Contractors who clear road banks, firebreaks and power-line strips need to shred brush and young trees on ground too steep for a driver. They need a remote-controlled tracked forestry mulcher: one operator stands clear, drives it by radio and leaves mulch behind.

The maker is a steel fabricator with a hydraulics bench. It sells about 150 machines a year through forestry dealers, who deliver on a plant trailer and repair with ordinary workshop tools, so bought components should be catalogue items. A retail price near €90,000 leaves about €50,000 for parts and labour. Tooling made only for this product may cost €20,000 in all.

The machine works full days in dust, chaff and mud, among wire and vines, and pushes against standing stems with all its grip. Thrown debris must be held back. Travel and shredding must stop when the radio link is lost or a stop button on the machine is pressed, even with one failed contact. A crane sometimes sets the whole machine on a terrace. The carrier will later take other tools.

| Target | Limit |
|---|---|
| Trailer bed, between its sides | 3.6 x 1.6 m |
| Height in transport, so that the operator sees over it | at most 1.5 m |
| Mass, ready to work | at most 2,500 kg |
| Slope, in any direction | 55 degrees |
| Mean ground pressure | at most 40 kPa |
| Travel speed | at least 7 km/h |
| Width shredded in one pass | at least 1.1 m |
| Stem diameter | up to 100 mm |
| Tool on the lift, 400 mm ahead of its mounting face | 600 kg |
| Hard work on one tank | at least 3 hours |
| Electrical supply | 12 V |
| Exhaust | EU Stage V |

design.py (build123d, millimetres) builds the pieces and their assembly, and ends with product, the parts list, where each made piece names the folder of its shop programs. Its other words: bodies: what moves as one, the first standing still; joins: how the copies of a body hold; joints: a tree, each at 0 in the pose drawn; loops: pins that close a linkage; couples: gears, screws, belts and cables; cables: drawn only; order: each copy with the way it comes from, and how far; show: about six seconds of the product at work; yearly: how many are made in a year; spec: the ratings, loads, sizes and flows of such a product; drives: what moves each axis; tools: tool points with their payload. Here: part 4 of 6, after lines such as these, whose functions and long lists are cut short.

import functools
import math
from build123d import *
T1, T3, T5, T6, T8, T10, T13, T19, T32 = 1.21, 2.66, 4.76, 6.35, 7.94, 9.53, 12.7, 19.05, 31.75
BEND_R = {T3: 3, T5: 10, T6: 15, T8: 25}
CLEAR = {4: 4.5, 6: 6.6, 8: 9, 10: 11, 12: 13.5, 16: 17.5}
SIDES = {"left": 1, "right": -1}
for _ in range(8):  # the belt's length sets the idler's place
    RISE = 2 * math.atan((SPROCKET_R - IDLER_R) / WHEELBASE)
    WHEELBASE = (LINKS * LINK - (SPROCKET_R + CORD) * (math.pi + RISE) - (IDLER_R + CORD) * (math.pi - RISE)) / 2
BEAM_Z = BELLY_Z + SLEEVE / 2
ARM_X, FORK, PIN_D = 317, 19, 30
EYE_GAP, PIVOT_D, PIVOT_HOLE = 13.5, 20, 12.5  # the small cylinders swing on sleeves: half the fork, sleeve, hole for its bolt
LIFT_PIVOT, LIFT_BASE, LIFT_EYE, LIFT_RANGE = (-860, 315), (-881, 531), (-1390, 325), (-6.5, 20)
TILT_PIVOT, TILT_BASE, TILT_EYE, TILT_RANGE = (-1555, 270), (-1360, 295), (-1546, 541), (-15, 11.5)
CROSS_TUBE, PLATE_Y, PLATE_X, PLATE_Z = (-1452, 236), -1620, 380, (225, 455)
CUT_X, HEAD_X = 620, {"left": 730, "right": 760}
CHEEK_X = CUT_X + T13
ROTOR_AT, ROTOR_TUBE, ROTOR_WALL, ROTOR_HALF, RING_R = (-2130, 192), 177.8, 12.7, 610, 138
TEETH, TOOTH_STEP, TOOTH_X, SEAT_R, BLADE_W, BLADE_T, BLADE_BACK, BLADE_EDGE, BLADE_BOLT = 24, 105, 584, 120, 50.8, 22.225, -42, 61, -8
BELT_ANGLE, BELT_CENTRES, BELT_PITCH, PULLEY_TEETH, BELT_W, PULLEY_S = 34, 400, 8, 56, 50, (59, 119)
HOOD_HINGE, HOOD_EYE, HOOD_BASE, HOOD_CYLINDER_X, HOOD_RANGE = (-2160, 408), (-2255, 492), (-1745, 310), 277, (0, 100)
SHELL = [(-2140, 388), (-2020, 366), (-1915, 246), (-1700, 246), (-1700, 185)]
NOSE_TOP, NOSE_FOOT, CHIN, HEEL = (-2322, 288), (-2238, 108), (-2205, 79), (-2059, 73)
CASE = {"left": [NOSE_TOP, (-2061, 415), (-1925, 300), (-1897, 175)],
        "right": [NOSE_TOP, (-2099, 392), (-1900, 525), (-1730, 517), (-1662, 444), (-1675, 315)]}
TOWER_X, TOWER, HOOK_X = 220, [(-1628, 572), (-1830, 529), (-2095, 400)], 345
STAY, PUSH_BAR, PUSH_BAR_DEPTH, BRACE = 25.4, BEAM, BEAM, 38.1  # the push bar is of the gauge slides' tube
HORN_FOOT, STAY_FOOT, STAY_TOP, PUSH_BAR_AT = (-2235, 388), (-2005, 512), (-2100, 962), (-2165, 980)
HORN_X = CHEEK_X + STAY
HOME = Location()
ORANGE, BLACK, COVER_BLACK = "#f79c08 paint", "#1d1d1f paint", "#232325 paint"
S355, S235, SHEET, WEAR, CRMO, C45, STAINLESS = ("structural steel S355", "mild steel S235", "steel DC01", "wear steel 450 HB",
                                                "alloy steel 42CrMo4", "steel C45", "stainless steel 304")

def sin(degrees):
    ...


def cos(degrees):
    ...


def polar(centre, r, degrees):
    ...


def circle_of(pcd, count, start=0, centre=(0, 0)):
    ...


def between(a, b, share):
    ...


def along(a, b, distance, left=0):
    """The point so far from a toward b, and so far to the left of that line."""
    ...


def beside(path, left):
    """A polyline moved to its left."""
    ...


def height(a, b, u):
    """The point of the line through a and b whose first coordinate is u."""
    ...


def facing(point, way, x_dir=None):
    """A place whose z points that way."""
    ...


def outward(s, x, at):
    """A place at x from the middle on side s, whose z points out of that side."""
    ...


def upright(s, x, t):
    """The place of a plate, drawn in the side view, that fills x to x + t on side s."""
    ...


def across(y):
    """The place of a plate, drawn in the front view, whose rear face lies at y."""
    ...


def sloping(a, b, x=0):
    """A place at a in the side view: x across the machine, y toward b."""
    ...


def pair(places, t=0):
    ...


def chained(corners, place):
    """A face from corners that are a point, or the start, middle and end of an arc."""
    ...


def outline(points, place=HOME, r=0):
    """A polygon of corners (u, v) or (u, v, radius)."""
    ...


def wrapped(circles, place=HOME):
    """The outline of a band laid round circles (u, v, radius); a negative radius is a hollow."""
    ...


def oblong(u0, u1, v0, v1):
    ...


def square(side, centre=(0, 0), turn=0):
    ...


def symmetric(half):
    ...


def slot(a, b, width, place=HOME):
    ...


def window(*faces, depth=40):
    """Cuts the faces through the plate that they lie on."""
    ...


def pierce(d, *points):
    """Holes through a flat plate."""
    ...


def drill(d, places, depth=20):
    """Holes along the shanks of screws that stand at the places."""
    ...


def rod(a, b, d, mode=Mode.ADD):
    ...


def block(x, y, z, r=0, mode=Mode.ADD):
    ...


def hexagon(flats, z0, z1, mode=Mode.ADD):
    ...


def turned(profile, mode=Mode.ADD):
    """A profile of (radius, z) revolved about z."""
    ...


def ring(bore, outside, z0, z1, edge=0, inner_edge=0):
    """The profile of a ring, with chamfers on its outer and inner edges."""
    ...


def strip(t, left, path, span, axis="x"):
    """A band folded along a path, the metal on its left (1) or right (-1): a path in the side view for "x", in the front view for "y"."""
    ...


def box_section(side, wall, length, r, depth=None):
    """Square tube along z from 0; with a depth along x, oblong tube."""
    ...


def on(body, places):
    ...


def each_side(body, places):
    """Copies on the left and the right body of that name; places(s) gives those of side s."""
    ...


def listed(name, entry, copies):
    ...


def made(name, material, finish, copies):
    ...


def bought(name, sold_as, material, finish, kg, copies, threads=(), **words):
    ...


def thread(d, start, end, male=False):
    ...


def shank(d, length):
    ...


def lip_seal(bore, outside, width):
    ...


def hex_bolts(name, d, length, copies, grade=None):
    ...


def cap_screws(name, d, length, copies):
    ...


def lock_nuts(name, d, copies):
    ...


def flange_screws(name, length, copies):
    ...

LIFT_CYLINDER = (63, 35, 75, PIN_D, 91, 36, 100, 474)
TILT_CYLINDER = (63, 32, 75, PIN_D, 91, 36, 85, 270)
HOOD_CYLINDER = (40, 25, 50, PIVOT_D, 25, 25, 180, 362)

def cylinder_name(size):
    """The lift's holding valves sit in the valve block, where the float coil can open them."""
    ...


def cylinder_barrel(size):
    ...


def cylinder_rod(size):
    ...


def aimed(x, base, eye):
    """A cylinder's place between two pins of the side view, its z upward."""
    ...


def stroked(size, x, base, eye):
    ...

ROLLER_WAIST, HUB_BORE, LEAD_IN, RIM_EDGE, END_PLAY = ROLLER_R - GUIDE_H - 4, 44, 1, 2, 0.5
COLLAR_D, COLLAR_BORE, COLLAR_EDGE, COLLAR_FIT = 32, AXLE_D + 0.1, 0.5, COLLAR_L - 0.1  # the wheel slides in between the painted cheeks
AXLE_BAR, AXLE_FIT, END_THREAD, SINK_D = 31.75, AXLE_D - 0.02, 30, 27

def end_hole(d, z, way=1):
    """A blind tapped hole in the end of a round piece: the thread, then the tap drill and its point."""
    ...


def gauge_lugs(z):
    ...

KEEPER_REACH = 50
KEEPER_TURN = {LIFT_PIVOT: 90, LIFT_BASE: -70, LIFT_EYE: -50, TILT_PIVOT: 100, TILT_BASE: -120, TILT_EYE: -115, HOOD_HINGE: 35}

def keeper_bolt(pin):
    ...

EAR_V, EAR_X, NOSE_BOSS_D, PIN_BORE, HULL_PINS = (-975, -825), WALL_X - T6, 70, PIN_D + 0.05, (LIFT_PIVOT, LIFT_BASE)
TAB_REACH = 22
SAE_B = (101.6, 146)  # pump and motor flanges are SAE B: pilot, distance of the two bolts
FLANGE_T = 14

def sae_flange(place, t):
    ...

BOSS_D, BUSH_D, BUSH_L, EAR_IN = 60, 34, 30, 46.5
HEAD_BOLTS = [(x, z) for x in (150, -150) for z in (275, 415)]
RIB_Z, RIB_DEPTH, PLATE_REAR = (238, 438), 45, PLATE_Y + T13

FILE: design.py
@made("Plate horn", S355, BLACK, on("plate", [upright(s, FORK, T13) for s in SIDES.values()]))
def make_plate_horn():
    with BuildPart() as p:
        extrude(wrapped([(PLATE_REAR, RIB_Z[0] + T13, 0), (PLATE_REAR + 20, RIB_Z[0] + T13, 0), (*TILT_EYE, 36), (PLATE_REAR, PLATE_Z[1] + 40, 0)]), T13)
        window(outline(oblong(PLATE_Y, PLATE_REAR + RIB_DEPTH, RIB_Z[1] - 0.15, RIB_Z[1] + T13 + 0.15)))
        pierce(PIN_D + 0.3, TILT_EYE)
        pierce(6, keeper_bolt(TILT_EYE))
    return p.part


# Each pin stands through a teardrop keeper and is welded to it all round, which leaves its end free for the nipple.
# The keeper is screwed to the outer lug: body, side, x of that lug's face, place
EAR_PINS = [("hull", s, EAR_X + T19, at) for at in HULL_PINS for s in SIDES.values()]
LONG_PINS = [("plate", s, ARM_X + EAR_IN + T13, TILT_PIVOT) for s in SIDES.values()] + [("lift", 1, EAR_IN + T13, TILT_BASE)]
SHORT_PINS = [("lift", s, ARM_X + FORK + T13, LIFT_EYE) for s in SIDES.values()] + [("plate", 1, FORK + T13, TILT_EYE)]
ALL_PINS = EAR_PINS + LONG_PINS + SHORT_PINS
EAR_PIN_L, LONG_PIN_L, SHORT_PIN_L, PIN_HEAD, PIN_FIT = 144, 131, 76, 10, PIN_D - 0.04
GREASE_AT, GREASE_WAY, NIPPLE_D, NIPPLE_HOLE = {EAR_PIN_L: 72, LONG_PIN_L: 65, SHORT_PIN_L: 42}, 6.8, 8, 10
pin_heads = lambda pins: [(body, outward(s, x + PIN_HEAD, at)) for body, s, x, at in pins]


def pivot_pin(length):
    with BuildPart() as p:
        turned(ring(0, PIN_FIT, -length, 0, LEAD_IN))
        drill(NIPPLE_D, [HOME], NIPPLE_HOLE)
        drill(GREASE_WAY, [HOME], GREASE_AT[length] + 4)
        rod((0, 0, -GREASE_AT[length]), (PIN_D, 0, -GREASE_AT[length]), 4, Mode.SUBTRACT)
    return p.part


@made("Ear pin", CRMO, "zinc steel", pin_heads(EAR_PINS))
def make_ear_pin():
    return pivot_pin(EAR_PIN_L)


@made("Long pin", CRMO, "zinc steel", pin_heads(LONG_PINS))
def make_long_pin():
    return pivot_pin(LONG_PIN_L)


@made("Short pin", CRMO, "zinc steel", pin_heads(SHORT_PINS))
def make_short_pin():
    return pivot_pin(SHORT_PIN_L)


def keeper(hole):
    with BuildPart() as p:
        extrude(wrapped([(0, 0, 23), (KEEPER_REACH, 0, 12)]), T5)
        pierce(hole, (0, 0))
        pierce(CLEAR[6], (KEEPER_REACH, 0))
    return p.part


HINGE_PIN = [("plate", 1, HORN_X + T10 + T8, HOOD_HINGE)]
keepers = lambda pins: [(body, upright(s, x, T5) * Pos(*at) * Rot(0, 0, KEEPER_TURN[at])) for body, s, x, at in pins]


@made("Pin keeper", S235, "zinc steel", keepers(ALL_PINS))
def make_pin_keeper():
    return keeper(PIN_D + 0.2)


@made("Hinge keeper", S235, "zinc steel", keepers(HINGE_PIN))
def make_hinge_keeper():  # plug-welded to the end of the hood's hinge rod
    return keeper(17)


flange_screws("Keeper bolt", 12, [(body, outward(s, x + T5, keeper_bolt(at))) for body, s, x, at in ALL_PINS + HINGE_PIN])


@bought("Lift barrel", cylinder_name(LIFT_CYLINDER), "steel", BLACK, 6, each_side("{} lift barrel", lambda s: aimed(s * ARM_X, LIFT_BASE, LIFT_EYE)))
def make_lift_barrel():
    return cylinder_barrel(LIFT_CYLINDER)


@bought("Lift rod", cylinder_name(LIFT_CYLINDER), "steel", "chrome", 4, each_side("{} lift rod", lambda s: stroked(LIFT_CYLINDER, s * ARM_X, LIFT_BASE, LIFT_EYE)))
def make_lift_rod():
    return cylinder_rod(LIFT_CYLINDER)


@bought("Tilt barrel", cylinder_name(TILT_CYLINDER), "steel", BLACK, 4, on("tilt barrel", aimed(0, TILT_BASE, TILT_EYE)))
def make_tilt_barrel():
    return cylinder_barrel(TILT_CYLINDER)


@bought("Tilt rod", cylinder_name(TILT_CYLINDER), "steel", "chrome", 2.6, on("tilt rod", stroked(TILT_CYLINDER, 0, TILT_BASE, TILT_EYE)))
def make_tilt_rod():
    return cylinder_rod(TILT_CYLINDER)


# ---------------------------------------------------------------- head housing; it is locked to the mounting plate

def head(places=HOME):
    return on("plate", places)


MOTOR_AT = polar(ROTOR_AT, BELT_CENTRES, BELT_ANGLE)
HOUSING_PCD, HOUSING_SPIGOT, HOUSING_D, CAP_PCD, CAP_D = 178, 150, 210, 116, 140
HOUSING_HOLES, HOUSING_BOLTS = circle_of(HOUSING_PCD, 6, 30), circle_of(HOUSING_PCD, 6, 30, ROTOR_AT)
SKID_BOLTS, CHAIN_ROD_AT, CHAIN_ROD_D = [(-1885, 118), (-1795, 152)], (-1735, 196), 11.112
HINGE_D, HINGE_TUBE = 22.225, 31.75
on_belt_line = lambda u, v: polar(polar(MOTOR_AT, u, BELT_ANGLE), v, BELT_ANGLE + 90)
MOTOR_PLATE_BOLTS = [(u, v) for u in (-80, 62) for v in (-58, 58)]


def side_plate(top):
    extrude(outline([(-2215, 72, 30), (-2268, 100, 30), (-2358, 316, 25), (-2295, 414, 40), (-2230, 442, 40), (-2133, 482, 60), (-2034, 545, 30), *top,
                     (-1682, 204, 20), (-1735, 128, 40), (-1900, 62, 80), (-2058, 60, 80)]), T13)
    pierce(HOUSING_SPIGOT + 0.6, ROTOR_AT)
    pierce(12, *HOUSING_BOLTS, *SKID_BOLTS, HORN_FOOT, STAY_FOOT)
    pierce(HINGE_D + 0.3, HOOD_HINGE)
    pierce(CHAIN_ROD_D + 0.4, CHAIN_ROD_AT)


@made("Side plate left", S355, ORANGE, head(upright(1, CUT_X, T13)))
def make_side_plate_left():
    with BuildPart() as p:
        side_plate([(-1985, 548, 25), (-1955, 500, 30), (-1885, 275, 15), (-1688, 268, 15)])
    return p.part


@made("Side plate right", S355, ORANGE, head(upright(-1, CUT_X, T13)))
def make_side_plate_right():
    with BuildPart() as p:
        side_plate([(-1985, 548, 25), (-1900, 536, 40), (-1726, 528, 20), (-1651, 447, 20), (-1664, 300, 40)])
        pierce(12, *[on_belt_line(*at) for at in MOTOR_PLATE_BOLTS])
        window(slot(on_belt_line(-14, 0), on_belt_line(6, 0), 66))
    return p.part


@made("Wrap ring", S355, BLACK, head([outward(s, CUT_X - T8, ROTOR_AT) for s in SIDES.values()]))
def make_wrap_ring():  # keeps wire and vines from the seals
    with BuildPart() as p:
        turned(ring(HOUSING_PCD + 18, HOUSING_PCD + 44, 0, T8))
    return p.part


SHELL_TOP = beside(SHELL, T6)
KNIFE_AT = sloping(along(SHELL[1], SHELL[2], 37), SHELL[2])  # its y points down the shell, against the rising blades
KNIFE_X, KNIFE_HALF, KNIFE_TIP = (-540, -400, -100, 100, 400, 540), 27, 55
TUBE_AT = sloping((-1865, 318), (-1590, 378), 560)
TUBE_SCREWS = [Pos(x, -1790, SHELL_TOP[3][1] + 5) for x in (492, 468)]


@made("Shell", S355, ORANGE, head())
def make_shell():
    with BuildPart() as p:
        strip(T6, 1, SHELL, (-CUT_X, CUT_X))
        drill(CLEAR[12], [KNIFE_AT * Pos(x, 0, T6) for x in KNIFE_X], 8)
        drill(6, TUBE_SCREWS, 14)
    return p.part


SHELL_BEAM = [(-1900, SHELL[2][1]), (-1835, 160), (-1752, SHELL[2][1])]


@made("Shell beam", S355, ORANGE, head())
def make_shell_beam():  # closes the shell's floor into a tube, which carries the side plates' twist to the tower
    with BuildPart() as p:
        strip(T6, -1, SHELL_BEAM, (-CUT_X, CUT_X))
    return p.part


@made("Counter knife", CRMO, BLACK, head(KNIFE_AT * Pos(0, 0, -T19)))
def make_counter_knife():  # the wood is thrown against its hardened teeth
    comb = [(k * 100 + x, y) for k in range(12) for x, y in ((-575, KNIFE_TIP), (-525, KNIFE_TIP), (-510, KNIFE_HALF), (-490, KNIFE_HALF))][:-2]
    with BuildPart() as p:
        extrude(outline([(-600, -KNIFE_HALF), (-600, KNIFE_HALF), *comb, (600, KNIFE_HALF), (600, -KNIFE_HALF)], r=4), T19)
        pierce(12, *[(x, 0) for x in KNIFE_X])
    return p.part


hex_bolts("Knife bolt", 12, 25, head([KNIFE_AT * Pos(x, 0, T6) for x in KNIFE_X]))


GREASE_UNION, UNION_HOLE, UNION_H, UNION_L = sloping(between(*CASE["right"][3:5], 0.5), CASE["right"][4], -CUT_X - 35) * Pos(0, 0, T5), 12.3, 8, 18


def case_band(side, path, left, holes=()):
    s, reach = SIDES[side], HEAD_X[side] - T5 * (side == "right")
    with BuildPart() as p:
        strip(T5, left, path, (s * CHEEK_X, s * reach))
        for place in holes:
            drill(UNION_HOLE, [place], 8)
    return p.part


@made("Case top left", S355, ORANGE, head())
def make_case_top_left():
    return case_band("left", CASE["left"], 1)


@made("Case top right", S355, ORANGE, head())
def make_case_top_right():
    return case_band("right", CASE["right"], 1, [GREASE_UNION])


@made("Case floor left", S355, ORANGE, head())
def make_case_floor_left():
    return case_band("left", [CASE["left"][-1], HEEL, CHIN, NOSE_FOOT], 1)


@made("Case floor right", S355, ORANGE, head())
def make_case_floor_right():
    return case_band("right", [CASE["right"][-1], HEEL, CHIN, NOSE_FOOT], 1)


NOSE_AT = sloping(NOSE_TOP, NOSE_FOOT) * Rot(0, 180, 0)  # x runs to the right, y down the nose, z forward
NOSE_BOLTS = {"left": [(-682, y) for y in (66, 140)], "right": [(x, y) for x in (660, 728) for y in (66, 140)]}


def case_nose(side):
    s, reach = SIDES[side], HEAD_X[side] - T5 * (side == "right")
    with BuildPart() as p:
        extrude(outline(oblong(*sorted((-s * CHEEK_X, -s * reach)), 0, math.dist(NOSE_TOP, NOSE_FOOT))), T13)
        pierce(12, *NOSE_BOLTS[side])
    return p.part


@made("Case nose left", S355, ORANGE, head(NOSE_AT))
def make_case_nose_left():
    return case_nose("left")


@made("Case nose right", S355, ORANGE, head(NOSE_AT))
def make_case_nose_right():
    return case_nose("right")


CASE_LOOP = [*CASE["right"], HEEL, CHIN, NOSE_FOOT]
COVER_TABS = [(CASE_LOOP[k], CASE_LOOP[k + 1], distance) for k, distance in ((0, 36), (2, 36), (4, 100), (6, 34))]
COVER_BOLTS = [along(a, b, distance, -TAB_REACH) for a, b, distance in COVER_TABS]


@made("Case tab", S355, ORANGE, head([upright(-1, HEAD_X["right"] - T5 - T10, T10) * Pos(*at) * Rot(0, 0, math.degrees(math.atan2(b[1] - a[1], b[0] - a[0])) + 90)
                                      for at, (a, b, _) in zip(COVER_BOLTS, COVER_TABS)]))
def make_case_tab():
    with BuildPart() as p:
        extrude(wrapped([(0, 0, 14), (TAB_REACH, -18, 0), (TAB_REACH, 18, 0)]), T10)
        pierce(10, (0, 0))
    return p.part


@made("Belt cover", S355, ORANGE, head(upright(-1, HEAD_X["right"] - T5, T5)))
def make_belt_cover():
    with BuildPart() as p:
        extrude(outline(beside([CASE_LOOP[-1], *CASE_LOOP, CASE_LOOP[0]], T5 + 1)[1:-1], r=12), T5)
        pierce(CLEAR[10], *COVER_BOLTS)
        window(slot(*(along(*CASE["right"][3:5], distance, -14) for distance in (25, 75)), 5))
    return p.part


hex_bolts("Belt cover bolt", 10, 16, head([outward(-1, HEAD_X["right"], at) for at in COVER_BOLTS]))

SKID_DROP = 26  # slots in the nose and the web set the cutting height
SKID = [along(NOSE_TOP, NOSE_FOOT, 14, -T13), along(NOSE_FOOT, NOSE_TOP, -20, T13), (-2178, 50), (-1908, 34), (-1808, 58), (-1728, 106), (-1676, 166)]


def skid(side):
    s = SIDES[side]
    with BuildPart() as p:
        strip(T8, -1, SKID, (s * CHEEK_X, s * HEAD_X[side]))
        window(*[slot((x, y - SKID_DROP), (x, y), CLEAR[12], NOSE_AT * Pos(0, 0, T13)) for x, y in NOSE_BOLTS[side]], depth=10)
    return p.part


@made("Skid left", WEAR, BLACK, head())
def make_skid_left():
    return skid("left")


@made("Skid right", WEAR, BLACK, head())
def make_skid_right():
    return skid("right")


@made("Skid web", S355, BLACK, head([upright(s, CHEEK_X, T8) for s in SIDES.values()]))
def make_skid_web():
    under_case = beside([CASE["right"][-1], HEEL], T5 + 4)
    up_nose = math.degrees(math.atan2(NOSE_TOP[1] - NOSE_FOOT[1], NOSE_TOP[0] - NOSE_FOOT[0]))
    with BuildPart() as p:
        extrude(outline([height(SKID[2], SKID[3], -2040), *((*at, BEND_R[T8] + 2) for at in SKID[3:6]), SKID[6], (-1700, 180, 8), (-1755, 180, 15), (-1790, 205, 20),
                         (*height(*under_case, -1835), 20), height(*under_case, -2040)]), T8)
        window(*[slot(at, polar(at, SKID_DROP, up_nose), CLEAR[12]) for at in SKID_BOLTS])
    return p.part


@made("Skid gusset", S355, BLACK, head(pair([sloping(along(a, b, distance), b, CHEEK_X + T8) * across(T6 / 2) for a, b, distance in ((SKID[2], SKID[3], 235), (SKID[4], SKID[5], 52))], T6)))
def make_skid_gusset():
    with BuildPart() as p:
        extrude(outline([(0, 10), (10, 0), (78, 0), (78, 8), (12, 62), (0, 62)]), T6)
    return p.part


hex_bolts("Skid nose bolt", 12, 20, head([NOSE_AT * Pos(*at, T13 + T8) for side in SIDES for at in NOSE_BOLTS[side]]))
hex_bolts("Skid side bolt", 12, 20, head([outward(s, CHEEK_X + T8, at) for s in SIDES.values() for at in SKID_BOLTS]))


def push_lug(side, top):
    band = beside(CASE[side], T5)
    with BuildPart() as p:
        extrude(outline([height(band[0], band[1], -2300), (*band[1], BEND_R[T5] + 2 if side == "right" else 0), height(band[1], band[2], top[0][0]), *top,
                         (-2051, 548, 30), (-2188, 456, 60), (-2290, 392, 25)]), T8)
        pierce(CLEAR[12], HORN_FOOT, STAY_FOOT)
        pierce(HINGE_D + 0.3, HOOD_HINGE)
        if side == "left":
            pierce(6, keeper_bolt(HOOD_HINGE))
    return p.part


@made("Push lug left", S355, ORANGE, head(upright(1, HORN_X + T10, T8)))
def make_push_lug_left():
    return push_lug("left", [(-1965, 525, 20), (-2000, 562, 20)])


@made("Push lug right", S355, ORANGE, head(upright(-1, HORN_X + T10, T8)))
def make_push_lug_right():
    return push_lug("right", [(-1945, 550, 20), (-2000, 582, 20)])


BACK_Y = PLATE_Y - T19
SHELL_FLOOR = SHELL_TOP[3][1]


@made("Back plate", S355, ORANGE, head(across(PLATE_Y)))
def make_back_plate():
    with BuildPart() as p:
        extrude(outline(oblong(-HOOK_X, HOOK_X, PLATE_Z[0], TOWER[0][1] - 3)), T19)
        pierce(16, *HEAD_BOLTS)
        pierce(140, (0, 350))
    return p.part


hex_bolts("Head bolt", 16, 30, head([facing((x, PLATE_Y + T13, z), (0, 1, 0)) for x, z in HEAD_BOLTS]))
HOSE_WAY, CLAMP_AT = (-1790, 365), outward(1, TOWER_X, (-1790, 485))


@made("Tower side", S355, ORANGE, head([upright(s, TOWER_X - T8, T8) for s in SIDES.values()]))
def make_tower_side():
    with BuildPart() as p:
        extrude(outline([height(TOWER[0], TOWER[1], BACK_Y), (*TOWER[1], BEND_R[T6] + 2), TOWER[2], height(SHELL_TOP[0], SHELL_TOP[1], TOWER[2][0]), SHELL_TOP[1],
                         (*SHELL_TOP[2], BEND_R[T6] + 2), (BACK_Y, SHELL_FLOOR)]), T8)
        window(slot((HOSE_WAY[0] - 20, HOSE_WAY[1]), (HOSE_WAY[0] + 40, HOSE_WAY[1]), 130))
        pierce(8, *[(CLAMP_AT.position.Y + d, CLAMP_AT.position.Z) for d in (-52, 52)])
    return p.part


@made("Tower top", S355, ORANGE, head())
def make_tower_top():
    with BuildPart() as p:
        strip(T6, -1, TOWER, (-TOWER_X, TOWER_X))
        window(outline(oblong(-168, 168, 48, math.dist(TOWER[1], TOWER[2]) + 40), sloping(TOWER[1], TOWER[2]), 22), depth=10)
    return p.part


@made("Hook plate", S355, ORANGE, head([upright(s, HOOK_X, T13) for s in SIDES.values()]))
def make_hook_plate():
    lip, lead_in = PLATE_Y + T13 + 1, (28, 42)  # a ramp, too steep to lock, leads the mounting plate's edge into the hook
    with BuildPart() as p:
        extrude(outline([(-1715, SHELL_FLOOR + 28, 15), (-1775, SHELL_FLOOR + 12), (-1775, SHELL_FLOOR), (PLATE_Y, SHELL_FLOOR), (PLATE_Y, PLATE_Z[1]), (lip, PLATE_Z[1]),
                         (lip, PLATE_Z[1] - 5), (lip + lead_in[0], PLATE_Z[1] - 5 - lead_in[1], 4), (-1564, PLATE_Z[1] - 5 - lead_in[1], 6), (-1560, 480, 20),
                         (-1490, 495, 20), (-1490, 538, 25), (-1538, 576, 25), (-1715, 548, 30)]), T13)
        window(slot((-1550, 546), (-1522, 524), 26))  # lifting slot
    return p.part


@bought("Hose clamp", "twin hose clamp 2 x 30 with cover plate", "aluminium", "zinc steel", 0.35, head(CLAMP_AT))
def make_hose_clamp():
    with BuildPart() as p:
        block((-66, 66), (-18, 18), (0, 52), 4)
        for u in (-19, 19):
            rod((u, -18, 27), (u, 18, 27), 32, Mode.SUBTRACT)
        drill(CLEAR[8], [Pos(u, 0, 52) for u in (-52, 52)], 52)
    return p.part


hex_bolts("Clamp bolt", 8, 60, head([CLAMP_AT * Pos(u, 0, 52) for u in (-52, 52)]))


@bought("Manual tube", "document tube 90 x 280 with screw lid and foot", "PP", "black plastic", 0.4, head())
def make_manual_tube():
    with BuildPart() as p:
        add(Solid.revolve(outline([(0, 0), (44, 0, 12), (44, 205), (48, 205), (48, 280, 6), (0, 280)]), 360, Axis.Y).moved(TUBE_AT))
        block((455, 580), (-1815, -1765), (SHELL_FLOOR, SHELL_FLOOR + 5), 6)
        block((540, 580), (-1815, -1765), (SHELL_FLOOR, 320))
        drill(CLEAR[6], TUBE_SCREWS, 5)
    return p.part


flange_screws("Tube screw", 12, head(TUBE_SCREWS))

CHAIN_ROD_L, ROD_THREAD, STRANDS, CHAIN = 2 * CHEEK_X, 12, 30, (8, 32, 12)  # wire, pitch, inner width


@made("Chain rod", S235, "zinc steel", head(outward(1, -CHEEK_X, CHAIN_ROD_AT)))
def make_chain_rod():  # draws out sideways to change the chains
    with BuildPart() as p:
        Cylinder(CHAIN_ROD_D / 2, CHAIN_ROD_L, align=(Align.CENTER, Align.CENTER, Align.MIN))
        drill(6, [Pos(0, 0, CHAIN_ROD_L), Rot(180, 0, 0)], ROD_THREAD)
        drill(5, [Pos(0, 0, CHAIN_ROD_L), Rot(180, 0, 0)], ROD_THREAD + 4)
    return p.part


flange_screws("Chain screw", 10, head([outward(s, CHEEK_X, CHAIN_ROD_AT) for s in SIDES.values()]))


@made("Chain lug", S355, ORANGE, head([upright(1, x - T6 / 2, T6) for x in (-320, 0, 320)]))
def make_chain_lug():
    with BuildPart() as p:
        extrude(wrapped([(*CHAIN_ROD_AT, 13), (SHELL[-1][0], SHELL[-1][1] + 2, 0), (SHELL[-1][0], SHELL[-1][1] + 42, 0)]), T6)
        pierce(CHAIN_ROD_D + 1.5, CHAIN_ROD_AT)
    return p.part


@bought("Chain strand", "link chain DIN5685-A 8 x 32, 4 links, zinc-plated", "steel", "zinc steel", 0.16,
        head([Pos((k - (STRANDS - 1) / 2) * 40, CHAIN_ROD_AT[0], CHAIN_ROD_AT[1] - (CHAIN[2] - CHAIN_ROD_D) / 2) for k in range(STRANDS)]))
def make_chain_strand():
    wire, pitch, inner = CHAIN
    with BuildPart() as link:
        extrude(slot((0, 0), (0, inner - pitch), inner + 2 * wire) - slot((0, 0), (0, inner - pitch), inner), wire / 2, both=True)
        chamfer(link.edges().filter_by(Plane.XY), wire * 0.29)
    with BuildPart() as p:
        add([link.part.moved(Pos(0, 0, -k * (pitch + 0.5)) * Rot(0, 0, 90 * k) * Location(Plane.YZ)) for k in range(4)])
    return p.part


# ---------------------------------------------------------------- hood

HOOD_TOP = HOOD_HINGE[1] + HINGE_TUBE / 2
HOOD = [(HOOD_HINGE[0] + 6, HOOD_TOP), (-2232, HOOD_TOP), (-2328, 346), (-2336, 300)]
HOOD_HALF = CUT_X - 5  # open, its lip stands 50 mm behind the teeth, which then reach a standing stem


@made("Hood", S355, ORANGE, on("hood", HOME))
def make_hood():
    with BuildPart() as p:
        strip(T6, -1, HOOD, (-HOOD_HALF, HOOD_HALF))
    return p.part


LINER_FOOT = along(HOOD[-1], HOOD[-2], 8)
LINER_TURN = math.atan2(LINER_FOOT[1] - HOOD_HINGE[1], LINER_FOOT[0] - HOOD_HINGE[0]) + math.acos(HINGE_TUBE / 2 / math.dist(HOOD_HINGE, LINER_FOOT))
HOOD_LINER = [polar(HOOD_HINGE, HINGE_TUBE / 2, math.degrees(LINER_TURN)), LINER_FOOT]  # from the underside of the hinge tube to the lip


@made("Hood liner", S355, ORANGE, on("hood", sloping(*HOOD_LINER)))
def make_hood_liner():  # closes the hood into a box, which carries a stem's push along to the lever; it drains at its open ends
    with BuildPart() as p:
        extrude(outline(oblong(-HOOD_HALF, HOOD_HALF, 0, math.dist(*HOOD_LINER))), T5)
    return p.part


HINGE_TUBE_L, HINGE_ROD_L, HINGE_BORE = 2 * CUT_X - 2, 2 * (HORN_X + T10 + T8), HINGE_TUBE - 2 * 4.5


@made("Hinge tube", S355, ORANGE, on("hood", outward(1, -HINGE_TUBE_L / 2, HOOD_HINGE)))
def make_hinge_tube():
    with BuildPart() as p:
        turned(ring(HINGE_BORE, HINGE_TUBE, 0, HINGE_TUBE_L))
    return p.part


@made("Hinge rod", C45, "zinc steel", head(outward(1, HINGE_ROD_L / 2, HOOD_HINGE)))
def make_hinge_rod():
    with BuildPart() as p:
        turned(ring(0, HINGE_D, -HINGE_ROD_L, 0))
    return p.part


def hood_lugs():
    return [upright(1, HOOD_CYLINDER_X + EYE_GAP, T10), upright(1, HOOD_CYLINDER_X - EYE_GAP - T10, T10)]


@made("Hood lever", S355, ORANGE, on("hood", hood_lugs()))
def make_hood_lever():
    skin = beside(HOOD, -T6)
    with BuildPart() as p:
        extrude(outline([(-2185, skin[0][1]), skin[1], along(skin[2], skin[1], 14), along(skin[2], skin[1], 14, 6), (-2296, 500, 40), (-2262, 548, 22), (-2205, 510, 25)]), T10)
        pierce(PIVOT_HOLE, HOOD_EYE)
        pierce(13, (-2262, 522))
    return p.part


@made("Lever bridge", S355, ORANGE, on("hood", Pos(HOOD_CYLINDER_X, -2290, 452)))
def make_lever_bridge():
    with BuildPart() as p:
        block((-EYE_GAP, EYE_GAP), (-12, 30), (0, T6))
    return p.part


@made("Hood anchor", S355, ORANGE, head(hood_lugs()))
def make_hood_anchor():  # its foot spreads the cylinder's pull to the folds of the shell's floor
    toe, heel = SHELL[2][0] + 25, SHELL[3][0] - BEND_R[T6]
    with BuildPart() as p:
        extrude(wrapped([(toe, SHELL_FLOOR + 8, 0), (toe, SHELL_FLOOR, 0), (heel, SHELL_FLOOR, 0), (*HOOD_BASE, 24), (HOOD_BASE[0] - 48, SHELL_FLOOR + 52, -20)]), T10)
        pierce(PIVOT_HOLE, HOOD_BASE)
    return p.part


def hood_pivots(way, out):
    """Places on the cylinder's two pivots, so far from its middle toward the bolt's head (1) or the nut (-1)."""
    return [(body, outward(way * s, way * s * HOOD_CYLINDER_X + out, at)) for body, s, at in (("plate", 1, HOOD_BASE), ("hood", -1, HOOD_EYE))]


@made("Pivot sleeve", C45, "blackened steel", hood_pivots(1, -EYE_GAP) + gauge_lugs(BEAM_Z - EYE_GAP))
def make_pivot_sleeve():  # the bolt clamps it between the lugs, and the cylinder's eye swings on it
    with BuildPart() as p:
        turned(ring(PIVOT_HOLE, PIVOT_D, 0, 2 * EYE_GAP, COLLAR_EDGE))
    return p.part


hex_bolts("Hood bolt", 12, 65, hood_pivots(1, EYE_GAP + T10))
lock_nuts("Hood nut", 12, hood_pivots(-1, EYE_GAP + T10))


@bought("Hood barrel", cylinder_name(HOOD_CYLINDER), "steel", BLACK, 2, on("hood barrel", aimed(HOOD_CYLINDER_X, HOOD_BASE, HOOD_EYE)))
def make_hood_barrel():
    return cylinder_barrel(HOOD_CYLINDER)


@bought("Hood rod", cylinder_name(HOOD_CYLINDER), "steel", "chrome", 1.9, on("hood rod", stroked(HOOD_CYLINDER, HOOD_CYLINDER_X, HOOD_BASE, HOOD_EYE)))
def make_hood_rod():
    return cylinder_rod(HOOD_CYLINDER)

# ---------------------------------------------------------------- rotor

ROTOR = outward(1, 0, ROTOR_AT)
STATION = 2 * TOOTH_X / (TEETH - 1)
STATIONS = [ROTOR * Pos(0, 0, k * STATION - TOOTH_X) * Rot(0, 0, 208 + k * TOOTH_STEP) for k in range(TEETH)]
ROTOR_BORE = ROTOR_TUBE - 2 * ROTOR_WALL


def at_bearing(s, out=0):
    """A place on the rotor's axis, so far outside the side plate's inner face."""
    return outward(s, CUT_X + out, ROTOR_AT)


def both_bearings(out=0):
    return [at_bearing(s, out) for s in SIDES.values()]


@made("Rotor tube", S355, BLACK, on("rotor", ROTOR * Pos(0, 0, -ROTOR_HALF)))
def make_rotor_tube():
    with BuildPart() as p:
        turned(ring(ROTOR_BORE, ROTOR_TUBE, 0, 2 * ROTOR_HALF))
    return p.part


@made("Limiter ring", S355, BLACK, on("rotor", [at * Pos(0, 0, (STATION - T8) / 2) for at in STATIONS[:-1]]))
def make_limiter_ring():  # two lobes limit the bite; the hollows clear the blades on both sides
    arc = lambda r, a, b: [polar((0, 0), r, angle) for angle in (a, (a + b) / 2, b)]
    hollow = SEAT_R - 12
    with BuildPart() as p:
        extrude(chained([arc(hollow, -24, 34), arc(RING_R, 50, TOOTH_STEP - 32), arc(hollow, TOOTH_STEP - 24, TOOTH_STEP + 34), arc(RING_R, TOOTH_STEP + 50, 328)], HOME), T8)
        pierce(ROTOR_TUBE + 0.4, (0, 0))
    return p.part


HOLDER_HEEL, HOLDER_BACK, HOLDER_FRONT = SEAT_R + 16, -66, 36


def holder_blank(stock):
    """The holder's outline, with so much stock on the seat and the heel."""
    with BuildPart() as p:
        extrude(outline([(60, HOLDER_BACK), (SEAT_R - 16, HOLDER_BACK, 8), (HOLDER_HEEL, BLADE_BACK - 10, 4), (HOLDER_HEEL, BLADE_BACK + stock),
                         (SEAT_R + stock, BLADE_BACK + stock), (SEAT_R + stock, HOLDER_FRONT), (60, HOLDER_FRONT)]), T32)
        pierce(ROTOR_TUBE, (0, 0))
    return p.part


@made("Tooth holder", S355, BLACK, on("rotor", [at * Pos(0, 0, -T32 / 2) for at in STATIONS]))
def make_tooth_holder():
    with BuildPart() as p:
        add(holder_blank(0))
        drill(16, [facing((SEAT_R, BLADE_BOLT, T32 / 2), (1, 0, 0))], 45)
    return p.part


BLADES = [at * facing((SEAT_R, 0, 0), (1, 0, 0), (0, 0, -1)) for at in STATIONS]
BLADE_FLOOR, BLADE_BORE, BLADE_FILLET, BLADE_LIP, BLADE_GROOVE, BLADE_RELIEF, LOW_HEAD = 12, 26, 0.762, 3.175, T32 + 0.25, 3.175, 9


@made("Blade", CRMO, "blackened steel", on("rotor", BLADES))
def make_blade():  # unpainted, so that its screw clamps steel on steel
    with BuildPart() as p:
        extrude(outline([(BLADE_BACK, -BLADE_LIP), (BLADE_EDGE - BLADE_T - BLADE_LIP, -BLADE_LIP), (BLADE_EDGE, BLADE_T), (BLADE_BACK, BLADE_T)], upright(1, -BLADE_W / 2, 0)), BLADE_W)
        block((-BLADE_GROOVE / 2, BLADE_GROOVE / 2), (BLADE_BACK, BLADE_EDGE), (-BLADE_LIP, 0), mode=Mode.SUBTRACT)  # straddles the holder
        for x in (s * (BLADE_GROOVE - BLADE_RELIEF) / 2 for s in (1, -1)):
            rod((x, BLADE_BACK, 0), (x, BLADE_EDGE, 0), BLADE_RELIEF, Mode.SUBTRACT)  # round corners, against cracks in the quench
        pierce(CLEAR[16], (0, BLADE_BOLT))
        add(Solid.revolve(outline([(0, BLADE_FLOOR), (BLADE_BORE / 2, BLADE_FLOOR, BLADE_FILLET), (BLADE_BORE / 2, BLADE_T), (0, BLADE_T)], Location(Plane.XZ)), 360, Axis.Z)
            .moved(Pos(0, BLADE_BOLT)), mode=Mode.SUBTRACT)  # the screw's head lies below the face
    return p.part


@bought("Blade screw", "low head cap screw M16 x 40, class 10.9, DIN 7984", "steel, class 10.9", "blackened steel", 0.08,
        on("rotor", [at * Pos(0, BLADE_BOLT, BLADE_FLOOR) for at in BLADES]), [thread(16, (0, 0, 0), (0, 0, -40), True)])
def make_blade_screw():
    with BuildPart() as p:
        turned([(0, 0), (12, 0), (12, LOW_HEAD - 1), (11, LOW_HEAD), (0, LOW_HEAD)])
        hexagon(12, LOW_HEAD - 5.5, LOW_HEAD, Mode.SUBTRACT)
        shank(16, 40)
    return p.part


# Stubs bolt to the end discs through the side plates. Sizes run outward from the side plate's inner face
DISC_S, STUB_FLANGE, STUB_D, STUB_PCD, PILOT_D, SHOULDER_D = (-50, -25), -11, 130, 100, 50, 60
BEARING, BEARING_S, CAP_T, NECK_D, PULLEY_BORE, KEY = (50, 90), (18, 41), 10, 45, 40, (12, 8, 50)  # key DIN 6885 A
JOURNAL_D, JOURNAL_END = BEARING[0] + 0.03, BEARING_S[1] - 0.5  # n6, ground
FLOAT = 3  # two rings locate the right bearing; the left one slides so far each way, for the housing is only welded to length
STUB_BOLTS, KEY_S, KEY_DEPTH, DISC_D = circle_of(STUB_PCD, 6), sum(PULLEY_S) / 2, 5, ROTOR_BORE - 0.4


@made("End disc", S355, BLACK, on("rotor", both_bearings()))
def make_end_disc():  # both discs are faced to length and bored in line when the rotor is welded
    with BuildPart() as p:
        turned([(PILOT_D / 2, DISC_S[0]), *ring(0, DISC_D, *DISC_S, LEAD_IN)[:4], (PILOT_D / 2 + LEAD_IN, DISC_S[1]), (PILOT_D / 2, DISC_S[1] - LEAD_IN)])
        drill(12, [Pos(*at, DISC_S[1]) for at in STUB_BOLTS], 30)
    return p.part


# The helix of teeth leaves a rocking couple, which two bars inside the tube cancel; the balancer trims what is left.
BAR = (50.8, 25.4)  # stock flat bar
WEIGHT_L, WEIGHT_TURN = 280, {1: 246, -1: -53}
WEIGHT_R = math.sqrt((DISC_D / 2) ** 2 - (BAR[0] / 2) ** 2) - BAR[1] / 2


@made("Balance weight", S235, BLACK, on("rotor", [at_bearing(s, DISC_S[0] - WEIGHT_L) * Rot(0, 0, turn) * Pos(WEIGHT_R, 0) for s, turn in WEIGHT_TURN.items()]))
def make_balance_weight():
    with BuildPart() as p:
        block((-BAR[1] / 2, BAR[1] / 2), (-BAR[0] / 2, BAR[0] / 2), (0, WEIGHT_L))
    return p.part


def stub_profile(end):
    pilot = (PILOT_D - 0.04) / 2
    return [(0, DISC_S[1] - 8), (pilot - LEAD_IN, DISC_S[1] - 8), (pilot, DISC_S[1] - 7), (pilot, DISC_S[1]), (STUB_D / 2, DISC_S[1]), (STUB_D / 2, STUB_FLANGE),
            (SHOULDER_D / 2, STUB_FLANGE), (SHOULDER_D / 2, BEARING_S[0] - LEAD_IN), (SHOULDER_D / 2 - LEAD_IN, BEARING_S[0]), (JOURNAL_D / 2, BEARING_S[0]),
            (JOURNAL_D / 2, JOURNAL_END - LEAD_IN), (JOURNAL_D / 2 - LEAD_IN, JOURNAL_END), *end]


def pulley_seat(start):
    r = PULLEY_BORE / 2 - 0.02
    return [(r, start), (r, PULLEY_S[1] - 2), (r - LEAD_IN, PULLEY_S[1] - 1), (0, PULLEY_S[1] - 1)]


IDLE_STUB, DRIVE_STUB = stub_profile([(0, JOURNAL_END)]), stub_profile(pulley_seat(JOURNAL_END))


def keyseat():
    floor = PULLEY_BORE / 2 - KEY_DEPTH
    extrude(slot((0, KEY_S - (KEY[2] - KEY[0]) / 2), (0, KEY_S + (KEY[2] - KEY[0]) / 2), KEY[0], upright(1, floor, 0)), KEY[1], mode=Mode.SUBTRACT)


@made("Idle stub", CRMO, "blackened steel", on("rotor", at_bearing(1)))
def make_idle_stub():  # on both stubs the shoulder is hardened and plunge-ground, for the seal runs on it
    with BuildPart() as p:
        turned(IDLE_STUB)
        pierce(CLEAR[12], *STUB_BOLTS)
    return p.part


@made("Drive stub", CRMO, "blackened steel", on("rotor", at_bearing(-1)))
def make_drive_stub():
    with BuildPart() as p:
        turned(DRIVE_STUB)
        pierce(CLEAR[12], *STUB_BOLTS)
        end_hole(12, PULLEY_S[1] - 1)
        keyseat()
    return p.part


cap_screws("Stub screw", 12, 35, on("rotor", [at * Pos(*bolt, STUB_FLANGE) for at in both_bearings() for bolt in STUB_BOLTS]))
SEAL_D, SEAL_W, SEAL_S, HOUSING_FLANGE, HOUSING_FACE = 80, 8, 5, 22, BEARING_S[1] + FLOAT
HOUSING_OUT = [(HOUSING_SPIGOT / 2 - LEAD_IN, SEAL_S), (HOUSING_SPIGOT / 2, SEAL_S + LEAD_IN), (HOUSING_SPIGOT / 2, T13), (HOUSING_D / 2, T13), (HOUSING_D / 2, HOUSING_FLANGE - LEAD_IN),
               (HOUSING_D / 2 - LEAD_IN, HOUSING_FLANGE), (CAP_D / 2, HOUSING_FLANGE), (CAP_D / 2, HOUSING_FACE)]
HOUSING_IN = [(BEARING[1] / 2 + LEAD_IN, HOUSING_FACE), (BEARING[1] / 2, HOUSING_FACE - LEAD_IN), (BEARING[1] / 2, BEARING_S[0] - FLOAT),
              (SEAL_D / 2, BEARING_S[0] - FLOAT), (SEAL_D / 2, SEAL_S)]
CAP_BOLTS, HOUSING_NIPPLE = circle_of(CAP_PCD, 6, 30), facing((CAP_D / 2, 0, HOUSING_FLANGE + 10), (1, 0, 0), (0, 1, 0))  # with room for the grease gun


@made("Bearing housing", C45, BLACK, head(both_bearings()))
def make_bearing_housing():
    with BuildPart() as p:
        turned(HOUSING_OUT + HOUSING_IN)
        pierce(CLEAR[12], *HOUSING_HOLES)
        drill(8, [Pos(*at, HOUSING_FACE) for at in CAP_BOLTS], HOUSING_FACE)
        drill(NIPPLE_D, [HOUSING_NIPPLE], NIPPLE_HOLE)
        drill(GREASE_WAY, [HOUSING_NIPPLE], (CAP_D - BEARING[1]) / 2 + 1)  # to the groove in the bearing's outer ring
    return p.part


# The right bearing lies inside the belt case, so a line leads its grease in from a nipple on the case's back
@bought("Grease union", "weld-in grease union, M8 socket to 6 mm line", "mild steel S235", ORANGE, 0.03, head(GREASE_UNION), [thread(NIPPLE_D, (0, 0, UNION_H), (0, 0, UNION_H - NIPPLE_HOLE))])
def make_grease_union():
    r = UNION_HOLE / 2 - 0.15
    with BuildPart() as p:
        turned([(2, -UNION_L), (r, -UNION_L), (r, 0), (9, 0), (9, UNION_H), (NIPPLE_D / 2, UNION_H), (NIPPLE_D / 2, UNION_H - NIPPLE_HOLE), (2, UNION_H - NIPPLE_HOLE)])
    return p.part


@bought("Grease fitting", "straight fitting M8 for 6 mm grease line", "steel", "zinc steel", 0.012, head(at_bearing(-1) * HOUSING_NIPPLE), [thread(NIPPLE_D, (0, 0, -7), (0, 0, 0), True)])
def make_grease_fitting():
    with BuildPart() as p:
        hexagon(11, 0, UNION_L)
        shank(NIPPLE_D, 7)
        pierce(4, (0, 0))
    return p.part


GREASE_NIPPLE_D = NIPPLE_D  # thread, major diameter
GREASE_NIPPLE_DEEP = 5.5  # length of the thread
GREASE_NIPPLE_AF = 9  # hexagon, across flats
GREASE_NIPPLE_BODY = 3  # height of the hexagon
GREASE_NIPPLE_ANGLE = 0  # the head's lean from the thread's axis
GREASE_NIPPLE_Z = 3  # height at which the head's axis leaves the thread's
GREASE_NIPPLE_OUT = 0  # along the head's axis to its foot
GREASE_NIPPLE_HEAD = 6.5  # diameter of the head's bead, which the coupler grips


@bought("Grease nipple", "grease nipple M8, DIN 71412 A, straight", "zinc steel", "zinc steel", 0.004,
        pin_heads(ALL_PINS) + head([at_bearing(1) * HOUSING_NIPPLE, GREASE_UNION * Pos(0, 0, UNION_H)]), [thread(NIPPLE_D, (0, 0, -GREASE_NIPPLE_DEEP), (0, 0, 0), True)])
def make_grease_nipple():
    lean = math.radians(GREASE_NIPPLE_ANGLE)
    along = (math.sin(lean), 0, math.cos(lean))
    with BuildPart() as nipple:
        Cylinder(GREASE_NIPPLE_D / 2, GREASE_NIPPLE_DEEP, align=(Align.CENTER, Align.CENTER, Align.MAX))
        chamfer(nipple.edges().group_by(Axis.Z)[0], 0.6)
        with BuildSketch():
            RegularPolygon(GREASE_NIPPLE_AF / 2, 6, major_radius=False, rotation=30)  # a flat faces +x
        extrude(amount=GREASE_NIPPLE_BODY)
        with BuildSketch(Plane(origin=(0, 0, GREASE_NIPPLE_Z), x_dir=(along[2], 0, -along[0]), z_dir=(0, -1, 0))):  # half the head
            f = GREASE_NIPPLE_OUT
            Polygon((0, 0), (3, 0), (3, f), (2.45, f + 1.4), (2.45, f + 2.8), (GREASE_NIPPLE_HEAD / 2, f + 3.8), (GREASE_NIPPLE_HEAD / 2, f + 4.9), (1.6, f + 7.5), (0, f + 7.5), align=None)
        revolve(axis=Axis((0, 0, GREASE_NIPPLE_Z), along))
        with Locations(Plane(origin=(0, 0, GREASE_NIPPLE_Z), x_dir=(along[2], 0, -along[0]), z_dir=along).offset(GREASE_NIPPLE_OUT + 7.5)):
            Cylinder(1, 1, mode=Mode.SUBTRACT)
            with Locations((0, 0, -0.9)):
                Sphere(0.9)  # the ball that closes it
        with Locations((0, 0, -GREASE_NIPPLE_DEEP)):
            Cylinder(1.25, GREASE_NIPPLE_DEEP + GREASE_NIPPLE_Z, align=(Align.CENTER, Align.CENTER, Align.MIN), mode=Mode.SUBTRACT)
    return nipple.part


@bought("Locating ring", "support ring DIN 988, 70 x 90 x 3", "steel", "steel", 0.06, head([at_bearing(-1, s) for s in (BEARING_S[0] - FLOAT, BEARING_S[1])]))
def make_locating_ring():
    with BuildPart() as p:
        turned(ring(70, BEARING[1] - 0.2, 0, FLOAT))
    return p.part


hex_bolts("Housing bolt", 12, 20, head([outward(s, CUT_X + HOUSING_FLANGE, at) for s in SIDES.values() for at in HOUSING_BOLTS]))
ROTOR_BEARING = "spherical roller bearing 22210 C3, 50 x 90 x 23"


@bought("Rotor bearing inner", ROTOR_BEARING, "bearing steel 100Cr6", "steel", 0.25, on("rotor", both_bearings()))
def make_rotor_bearing_inner():
    with BuildPart() as p:
        turned(ring(BEARING[0], 64, *BEARING_S, 0, 0.8))
    return p.part


@bought("Rotor bearing outer", ROTOR_BEARING, "bearing steel 100Cr6", "steel", 0.38, head(both_bearings()))
def make_rotor_bearing_outer():
    with BuildPart() as p:
        turned(ring(64.2, BEARING[1], *BEARING_S, 0.6))
    return p.part


@bought("Housing seal", "radial shaft seal 60 x 80 x 8, NBR", "rubber NBR", "black rubber", 0.03, head([at * Rot(180, 0, 0) for at in both_bearings(SEAL_S + 1 + SEAL_W)]))
def make_housing_seal():  # its lip faces the rotor: it keeps dirt out, and lifts to let spent grease go
    return lip_seal(SHOULDER_D, SEAL_D, SEAL_W)


CAP_SEAL_D, CAP_RECESS, SEAL_SLEEVE = 72, 3, (PULLEY_BORE + 0.05, 55, PULLEY_S[0] - BEARING_S[1])
CAP_HOLLOW = [(SEAL_D / 2, 0), (SEAL_D / 2, CAP_RECESS)]


def bearing_cap(bore):
    floor = [(bore / 2, CAP_RECESS), (bore / 2, CAP_T)]
    with BuildPart() as p:
        turned([*floor, (CAP_D / 2 - RIM_EDGE, CAP_T), (CAP_D / 2, CAP_T - RIM_EDGE), (CAP_D / 2, 0), *CAP_HOLLOW])
        pierce(CLEAR[8], *CAP_BOLTS)
    return p.part


@made("Blind cap", C45, BLACK, head(at_bearing(1, HOUSING_FACE)))
def make_blind_cap():
    return bearing_cap(0)


@made("Seal cap", C45, BLACK, head(at_bearing(-1, HOUSING_FACE)))
def make_seal_cap():
    return bearing_cap(CAP_SEAL_D)


@made("Seal sleeve", C45, "blackened steel", on("rotor", at_bearing(-1, BEARING_S[1])))
def make_seal_sleeve():  # through it the pulley's bolt clamps the bearing to the stub; hardened and plunge-ground for the seal
    with BuildPart() as p:
        turned(ring(*SEAL_SLEEVE[:2], 0, SEAL_SLEEVE[2], COLLAR_EDGE))
    return p.part


@bought("Cap seal", "radial shaft seal 55 x 72 x 7, NBR", "rubber NBR", "black rubber", 0.02, head(at_bearing(-1, HOUSING_FACE + CAP_T) * Rot(180, 0, 0)))
def make_cap_seal():  # its lip faces the bearing, and keeps the grease off the belt
    return lip_seal(SEAL_SLEEVE[1], CAP_SEAL_D, CAP_T - CAP_RECESS)


hex_bolts("Cap bolt", 8, 25, head([at * Pos(*bolt) for at in both_bearings(HOUSING_FACE + CAP_T) for bolt in CAP_BOLTS]))

# Belt drive in the right case
PULLEY_R, BELT_LAND, BELT_TOOTH = PULLEY_TEETH * BELT_PITCH / math.tau, 0.7, 3.2
SHAFTS = [("rotor", at_bearing(-1)), ("motor shaft", outward(-1, CUT_X, MOTOR_AT))]
on_shafts = lambda place: [(body, at * place) for body, at in SHAFTS]


def pulley(flanged):
    r, step, (near, far), flange = PULLEY_R - BELT_LAND - 0.05, 360 / PULLEY_TEETH, PULLEY_S, 3
    grooves = [polar((0, 0), r - depth, -BELT_ANGLE + step * (k + share)) for k in range(PULLEY_TEETH) for share, depth in ((-0.39, 0), (-0.17, BELT_TOOTH + 0.3), (0.17, BELT_TOOTH + 0.3), (0.39, 0))]
    with BuildPart() as p:
        extrude(outline(grooves, Pos(0, 0, near + flange)), far - near - flange)
        for z in (near, far - flange):
            turned(ring(0, 2 * r + 12 if flanged else 70, z, z + flange))
        turned([(0, near), (PULLEY_BORE / 2 + LEAD_IN, near), (PULLEY_BORE / 2, near + LEAD_IN), (PULLEY_BORE / 2, far), (0, far)], Mode.SUBTRACT)
        block((0, PULLEY_BORE / 2 + 3.3), (-KEY[0] / 2, KEY[0] / 2), PULLEY_S, mode=Mode.SUBTRACT)
    return p.part


@bought("Pulley", "timing pulley HTD 8M, 56 teeth, 50 mm belt, two flanges, bore 40, keyway", "steel", "blackened steel", 5.6, SHAFTS[1:])
def make_pulley():
    return pulley(True)


@bought("Plain pulley", "timing pulley HTD 8M, 56 teeth, 50 mm belt, no flanges, bore 40, keyway", "steel", "blackened steel", 5.4, SHAFTS[:1])
def make_plain_pulley():  # the slack belt is hooked over the motor's pulley, and slid sideways on to this one
    return pulley(False)


@bought("Belt", "timing belt HTD 8M, carbon cords, 50 wide, endless, 1248 long, 156 teeth", "rubber", "black rubber", 0.3,
        head(upright(-1, CUT_X + KEY_S - BELT_W / 2, BELT_W) * Pos(*ROTOR_AT) * Rot(0, 0, BELT_ANGLE)), flexible=True)
def make_belt():
    wrap = math.pi * PULLEY_R
    half = wrap + BELT_CENTRES

    def point(distance, inside):
        distance = (distance + wrap / 2) % (2 * half)
        back, distance = divmod(distance, half)
        x, y = polar((max(distance - wrap, 0), 0), PULLEY_R - inside, 90 + 180 * min(distance / wrap, 1))
        return (BELT_CENTRES - x, -y) if back else (x, y)

    teeth = [point((k + share) * BELT_PITCH, BELT_LAND + depth) for k in range(round(2 * half / BELT_PITCH)) for share, depth in ((-0.35, 0), (-0.13, BELT_TOOTH), (0.13, BELT_TOOTH), (0.35, 0))]
    with BuildPart() as p:
        extrude(slot((0, 0), (BELT_CENTRES, 0), 2 * PULLEY_R + 4), BELT_W)
        extrude(outline(teeth), BELT_W, mode=Mode.SUBTRACT)
    return p.part


PARALLEL_KEY_B = 12  # width
PARALLEL_KEY_H = 8  # height
PARALLEL_KEY_L = 50  # length over the round ends
PARALLEL_KEY_CHAMFER = 0.5  # chamfer of the long edges


@bought("Pulley key", "parallel key DIN6885 A 12 x 8 x 50, steel C45", C45, "steel", 0.036, on_shafts(upright(1, PULLEY_BORE / 2 - KEY_DEPTH, 0) * Pos(0, KEY_S) * Rot(0, 0, 90)))
def make_pulley_key():
    with BuildPart() as key:
        with BuildSketch():
            SlotOverall(PARALLEL_KEY_L, PARALLEL_KEY_B)
        extrude(amount=PARALLEL_KEY_H)
        chamfer(key.faces().sort_by(Axis.Z)[0].edges() + key.faces().sort_by(Axis.Z)[-1].edges(), PARALLEL_KEY_CHAMFER)
    return key.part


@made("Pulley washer", S235, "zinc steel", on_shafts(Pos(0, 0, PULLEY_S[1])))
def make_pulley_washer():
    with BuildPart() as p:
        turned(ring(CLEAR[12], 60, 0, T6))
    return p.part


hex_bolts("Pulley bolt", 12, 30, on_shafts(Pos(0, 0, PULLEY_S[1] + T6)))
MOTOR_PLATE_AT = facing((-CUT_X, *MOTOR_AT), (1, 0, 0), (0, cos(BELT_ANGLE), sin(BELT_ANGLE)))
MOTOR_PLATE_FRONT, JACK_LUG, JACK_Z, MOTOR_L = -105, -122, 11, 250


@made("Motor plate", S355, ORANGE, head(MOTOR_PLATE_AT))
def make_motor_plate():
    with BuildPart() as p:
        extrude(outline(symmetric([(98, -30), (88, -80), (20, -96)])[:3] + [(MOTOR_PLATE_FRONT, -80), (MOTOR_PLATE_FRONT, 80), (20, 96), (88, 80), (98, 30)], r=8), T13)
        pierce(SAE_B[0] + 0.3, (0, 0))
        pierce(12, (0, SAE_B[1] / 2), (0, -SAE_B[1] / 2))
        window(*[slot((u - 3, v), (u + 9, v), CLEAR[12]) for u, v in MOTOR_PLATE_BOLTS])
    return p.part


@made("Jack lug", S355, ORANGE, head(MOTOR_PLATE_AT * upright(1, JACK_LUG - T13, T13)))
def make_jack_lug():
    with BuildPart() as p:
        extrude(outline([(-22, 0), (22, 0), (16, 28, 8), (-16, 28, 8)]), T13)
        pierce(10, (0, JACK_Z))
    return p.part


hex_bolts("Jack screw", 10, 40, head(MOTOR_PLATE_AT * facing((MOTOR_PLATE_FRONT - 40, 0, JACK_Z), (-1, 0, 0))))
listed("Jack nut", {"bought": "ISO4035 M10", "finish": "zinc steel"}, head(MOTOR_PLATE_AT * facing((JACK_LUG - T13, 0, JACK_Z), (-1, 0, 0), (0, 1, 0))))
hex_bolts("Motor plate bolt", 12, 25, head([MOTOR_PLATE_AT * Pos(*at, T13) for at in MOTOR_PLATE_BOLTS]))
hex_bolts("Motor bolt", 12, 25, head([MOTOR_PLATE_AT * Pos(0, s * SAE_B[1] / 2, T13 + FLANGE_T) for s in (1, -1)]))
ROTOR_MOTOR = "piston motor 30 cc, 350 bar, SAE B, with relief valves and overhung-load shaft"


@bought("Rotor motor", ROTOR_MOTOR, "cast iron", "#5a5d62 paint", 17, head(MOTOR_PLATE_AT * Pos(0, 0, T13)))
def make_rotor_motor():
    with BuildPart() as p:
        sae_flange(Rot(0, 0, 90), FLANGE_T)
        turned([(0, -9), (SAE_B[0] / 2, -9), (SAE_B[0] / 2, 60), (56, 75), (56, 170), (0, 170)])
        block((-58, 58), (-54, 54), (170, MOTOR_L - 16), 14)
        for u in (-26, 26):
            rod((u, 0, MOTOR_L - 16), (u, 0, MOTOR_L), 40)  # pressure ports
            rod((u, 0, 200), (u, 74, 200), 26)  # relief valves
        rod((0, 0, 110), (0, 61, 110), 22)  # case drain
        rod((0, 0, -9), (0, 0, 110), NECK_D + 0.1, Mode.SUBTRACT)
        pierce(CLEAR[12], (0, SAE_B[1] / 2), (0, -SAE_B[1] / 2))
    return p.part


@bought("Motor shaft", ROTOR_MOTOR, "steel", "steel", 2.8, on_shafts(HOME)[1:], [thread(12, (0, 0, PULLEY_S[1] - 1), (0, 0, PULLEY_S[1] - 1 - END_THREAD))])
def make_motor_shaft():
    with BuildPart() as p:
        turned([(0, -109.9 - T13), (NECK_D / 2, -109.9 - T13), (NECK_D / 2, PULLEY_S[0]), *pulley_seat(PULLEY_S[0])])
        end_hole(12, PULLEY_S[1] - 1)
        keyseat()
    return p.part


# ---------------------------------------------------------------- push frame

@made("Horn", S355, BLACK, head([upright(s, HORN_X, T10) for s in SIDES.values()]))
def make_horn():
    with BuildPart() as p:
        extrude(outline([(-2436, 1102, 4), (-2444, 1078, 4), (-2378, 1010, 15), (-2310, 988, 20), (-2268, 930, 30), (-2262, 362, 20), (-2206, 366, 20), (-2142, 862, 30),
                         (-2130, 893, 10), (-2078, 893, 10), (-2074, 1005, 10)]), T10)
        pierce(CLEAR[12], HORN_FOOT, STAY_TOP)
    return p.part


PUSH_BAR_L, PUSH_BAR_WALL, PUSH_BAR_R, BRACE_WALL, BRACE_R = 2 * HORN_X, T6, 9, 3, 5


@made("Push bar", S355, BLACK, head(outward(1, -HORN_X, PUSH_BAR_AT)))
def make_push_bar():  # 265 MPa when the tracks push a stem at its middle with 29 kN
    with BuildPart() as p:
        box_section(PUSH_BAR, PUSH_BAR_WALL, PUSH_BAR_L, PUSH_BAR_R, PUSH_BAR_DEPTH)
    return p.part


def strut(a, b, face):
    """Place, length and end faces of a tube from a, on a face of the push bar, to b on a horn."""
    way = (Vector(b) - Vector(a)).normalized()
    place = facing(a, way, Vector(face) - way * way.dot(Vector(face)))
    seen = lambda normal: Plane(place.inverse() * facing(a, normal)).z_dir
    return place, math.dist(a, b), seen(face), seen((math.copysign(1, b[0]), 0, 0))


WINGS = {side: strut((s * 404, PUSH_BAR_AT[0] - PUSH_BAR_DEPTH / 2, PUSH_BAR_AT[1]), (s * HORN_X, -2358, 1046), (0, -1, 0)) for side, s in SIDES.items()}
KNEES = {side: strut((s * 478, PUSH_BAR_AT[0], PUSH_BAR_AT[1] - PUSH_BAR / 2), (s * HORN_X, -2218, 692), (0, 0, -1)) for side, s in SIDES.items()}


def brace(place, length, start, end):
    with BuildPart() as p:
        extrude(outline(square(BRACE), Pos(0, 0, -60), BRACE_R) - outline(square(BRACE - 2 * BRACE_WALL), Pos(0, 0, -60), BRACE_R - BRACE_WALL), length + 120, dir=(0, 0, 1))
        split(bisect_by=Plane(origin=(0, 0, 0), z_dir=start), keep=Keep.TOP)
        split(bisect_by=Plane(origin=(0, 0, length), z_dir=end), keep=Keep.BOTTOM)
    return p.part


@made("Wing left", S355, BLACK, head(WINGS["left"][0]))
def make_wing_left():
    return brace(*WINGS["left"])


@made("Wing right", S355, BLACK, head(WINGS["right"][0]))
def make_wing_right():
    return brace(*WINGS["right"])


@made("Knee left", S355, BLACK, head(KNEES["left"][0]))
def make_knee_left():
    return brace(*KNEES["left"])


@made("Knee right", S355, BLACK, head(KNEES["right"][0]))
def make_knee_right():
    return brace(*KNEES["right"])


STAY_END, STAY_R, STAY_HOLE, STAY_SPAN = 18, 2, 12.5, math.dist(STAY_FOOT, STAY_TOP)


@made("Stay", S355, BLACK, head([facing((s * (CHEEK_X + STAY / 2), *STAY_FOOT), (0, STAY_TOP[0] - STAY_FOOT[0], STAY_TOP[1] - STAY_FOOT[1]), (1, 0, 0)) * Pos(0, 0, -STAY_END)
                                 for s in SIDES.values()]))
def make_stay():
    with BuildPart() as p:
        extrude(outline(square(STAY), r=STAY_R), STAY_SPAN + 2 * STAY_END)
        for z in (STAY_END, STAY_END + STAY_SPAN):
            rod((-STAY, 0, z), (STAY, 0, z), STAY_HOLE, Mode.SUBTRACT)
    return p.part


SPACER_D = 28.575


@made("Horn spacer", S235, BLACK, head([outward(s, CHEEK_X, HORN_FOOT) for s in SIDES.values()]))
def make_horn_spacer():
    with BuildPart() as p:
        turned(ring(CLEAR[12], SPACER_D, 0, STAY))
    return p.part


@made("Stay spacer", S235, BLACK, head([outward(s, HORN_X, STAY_FOOT) for s in SIDES.values()]))
def make_stay_spacer():
    with BuildPart() as p:
        turned(ring(CLEAR[12], SPACER_D + 6, 0, T10))
    return p.part


hex_bolts("Push frame bolt", 12, 55, head([outward(s, HORN_X + T10 + T8, at) for at in (HORN_FOOT, STAY_FOOT) for s in SIDES.values()]), "10.9")
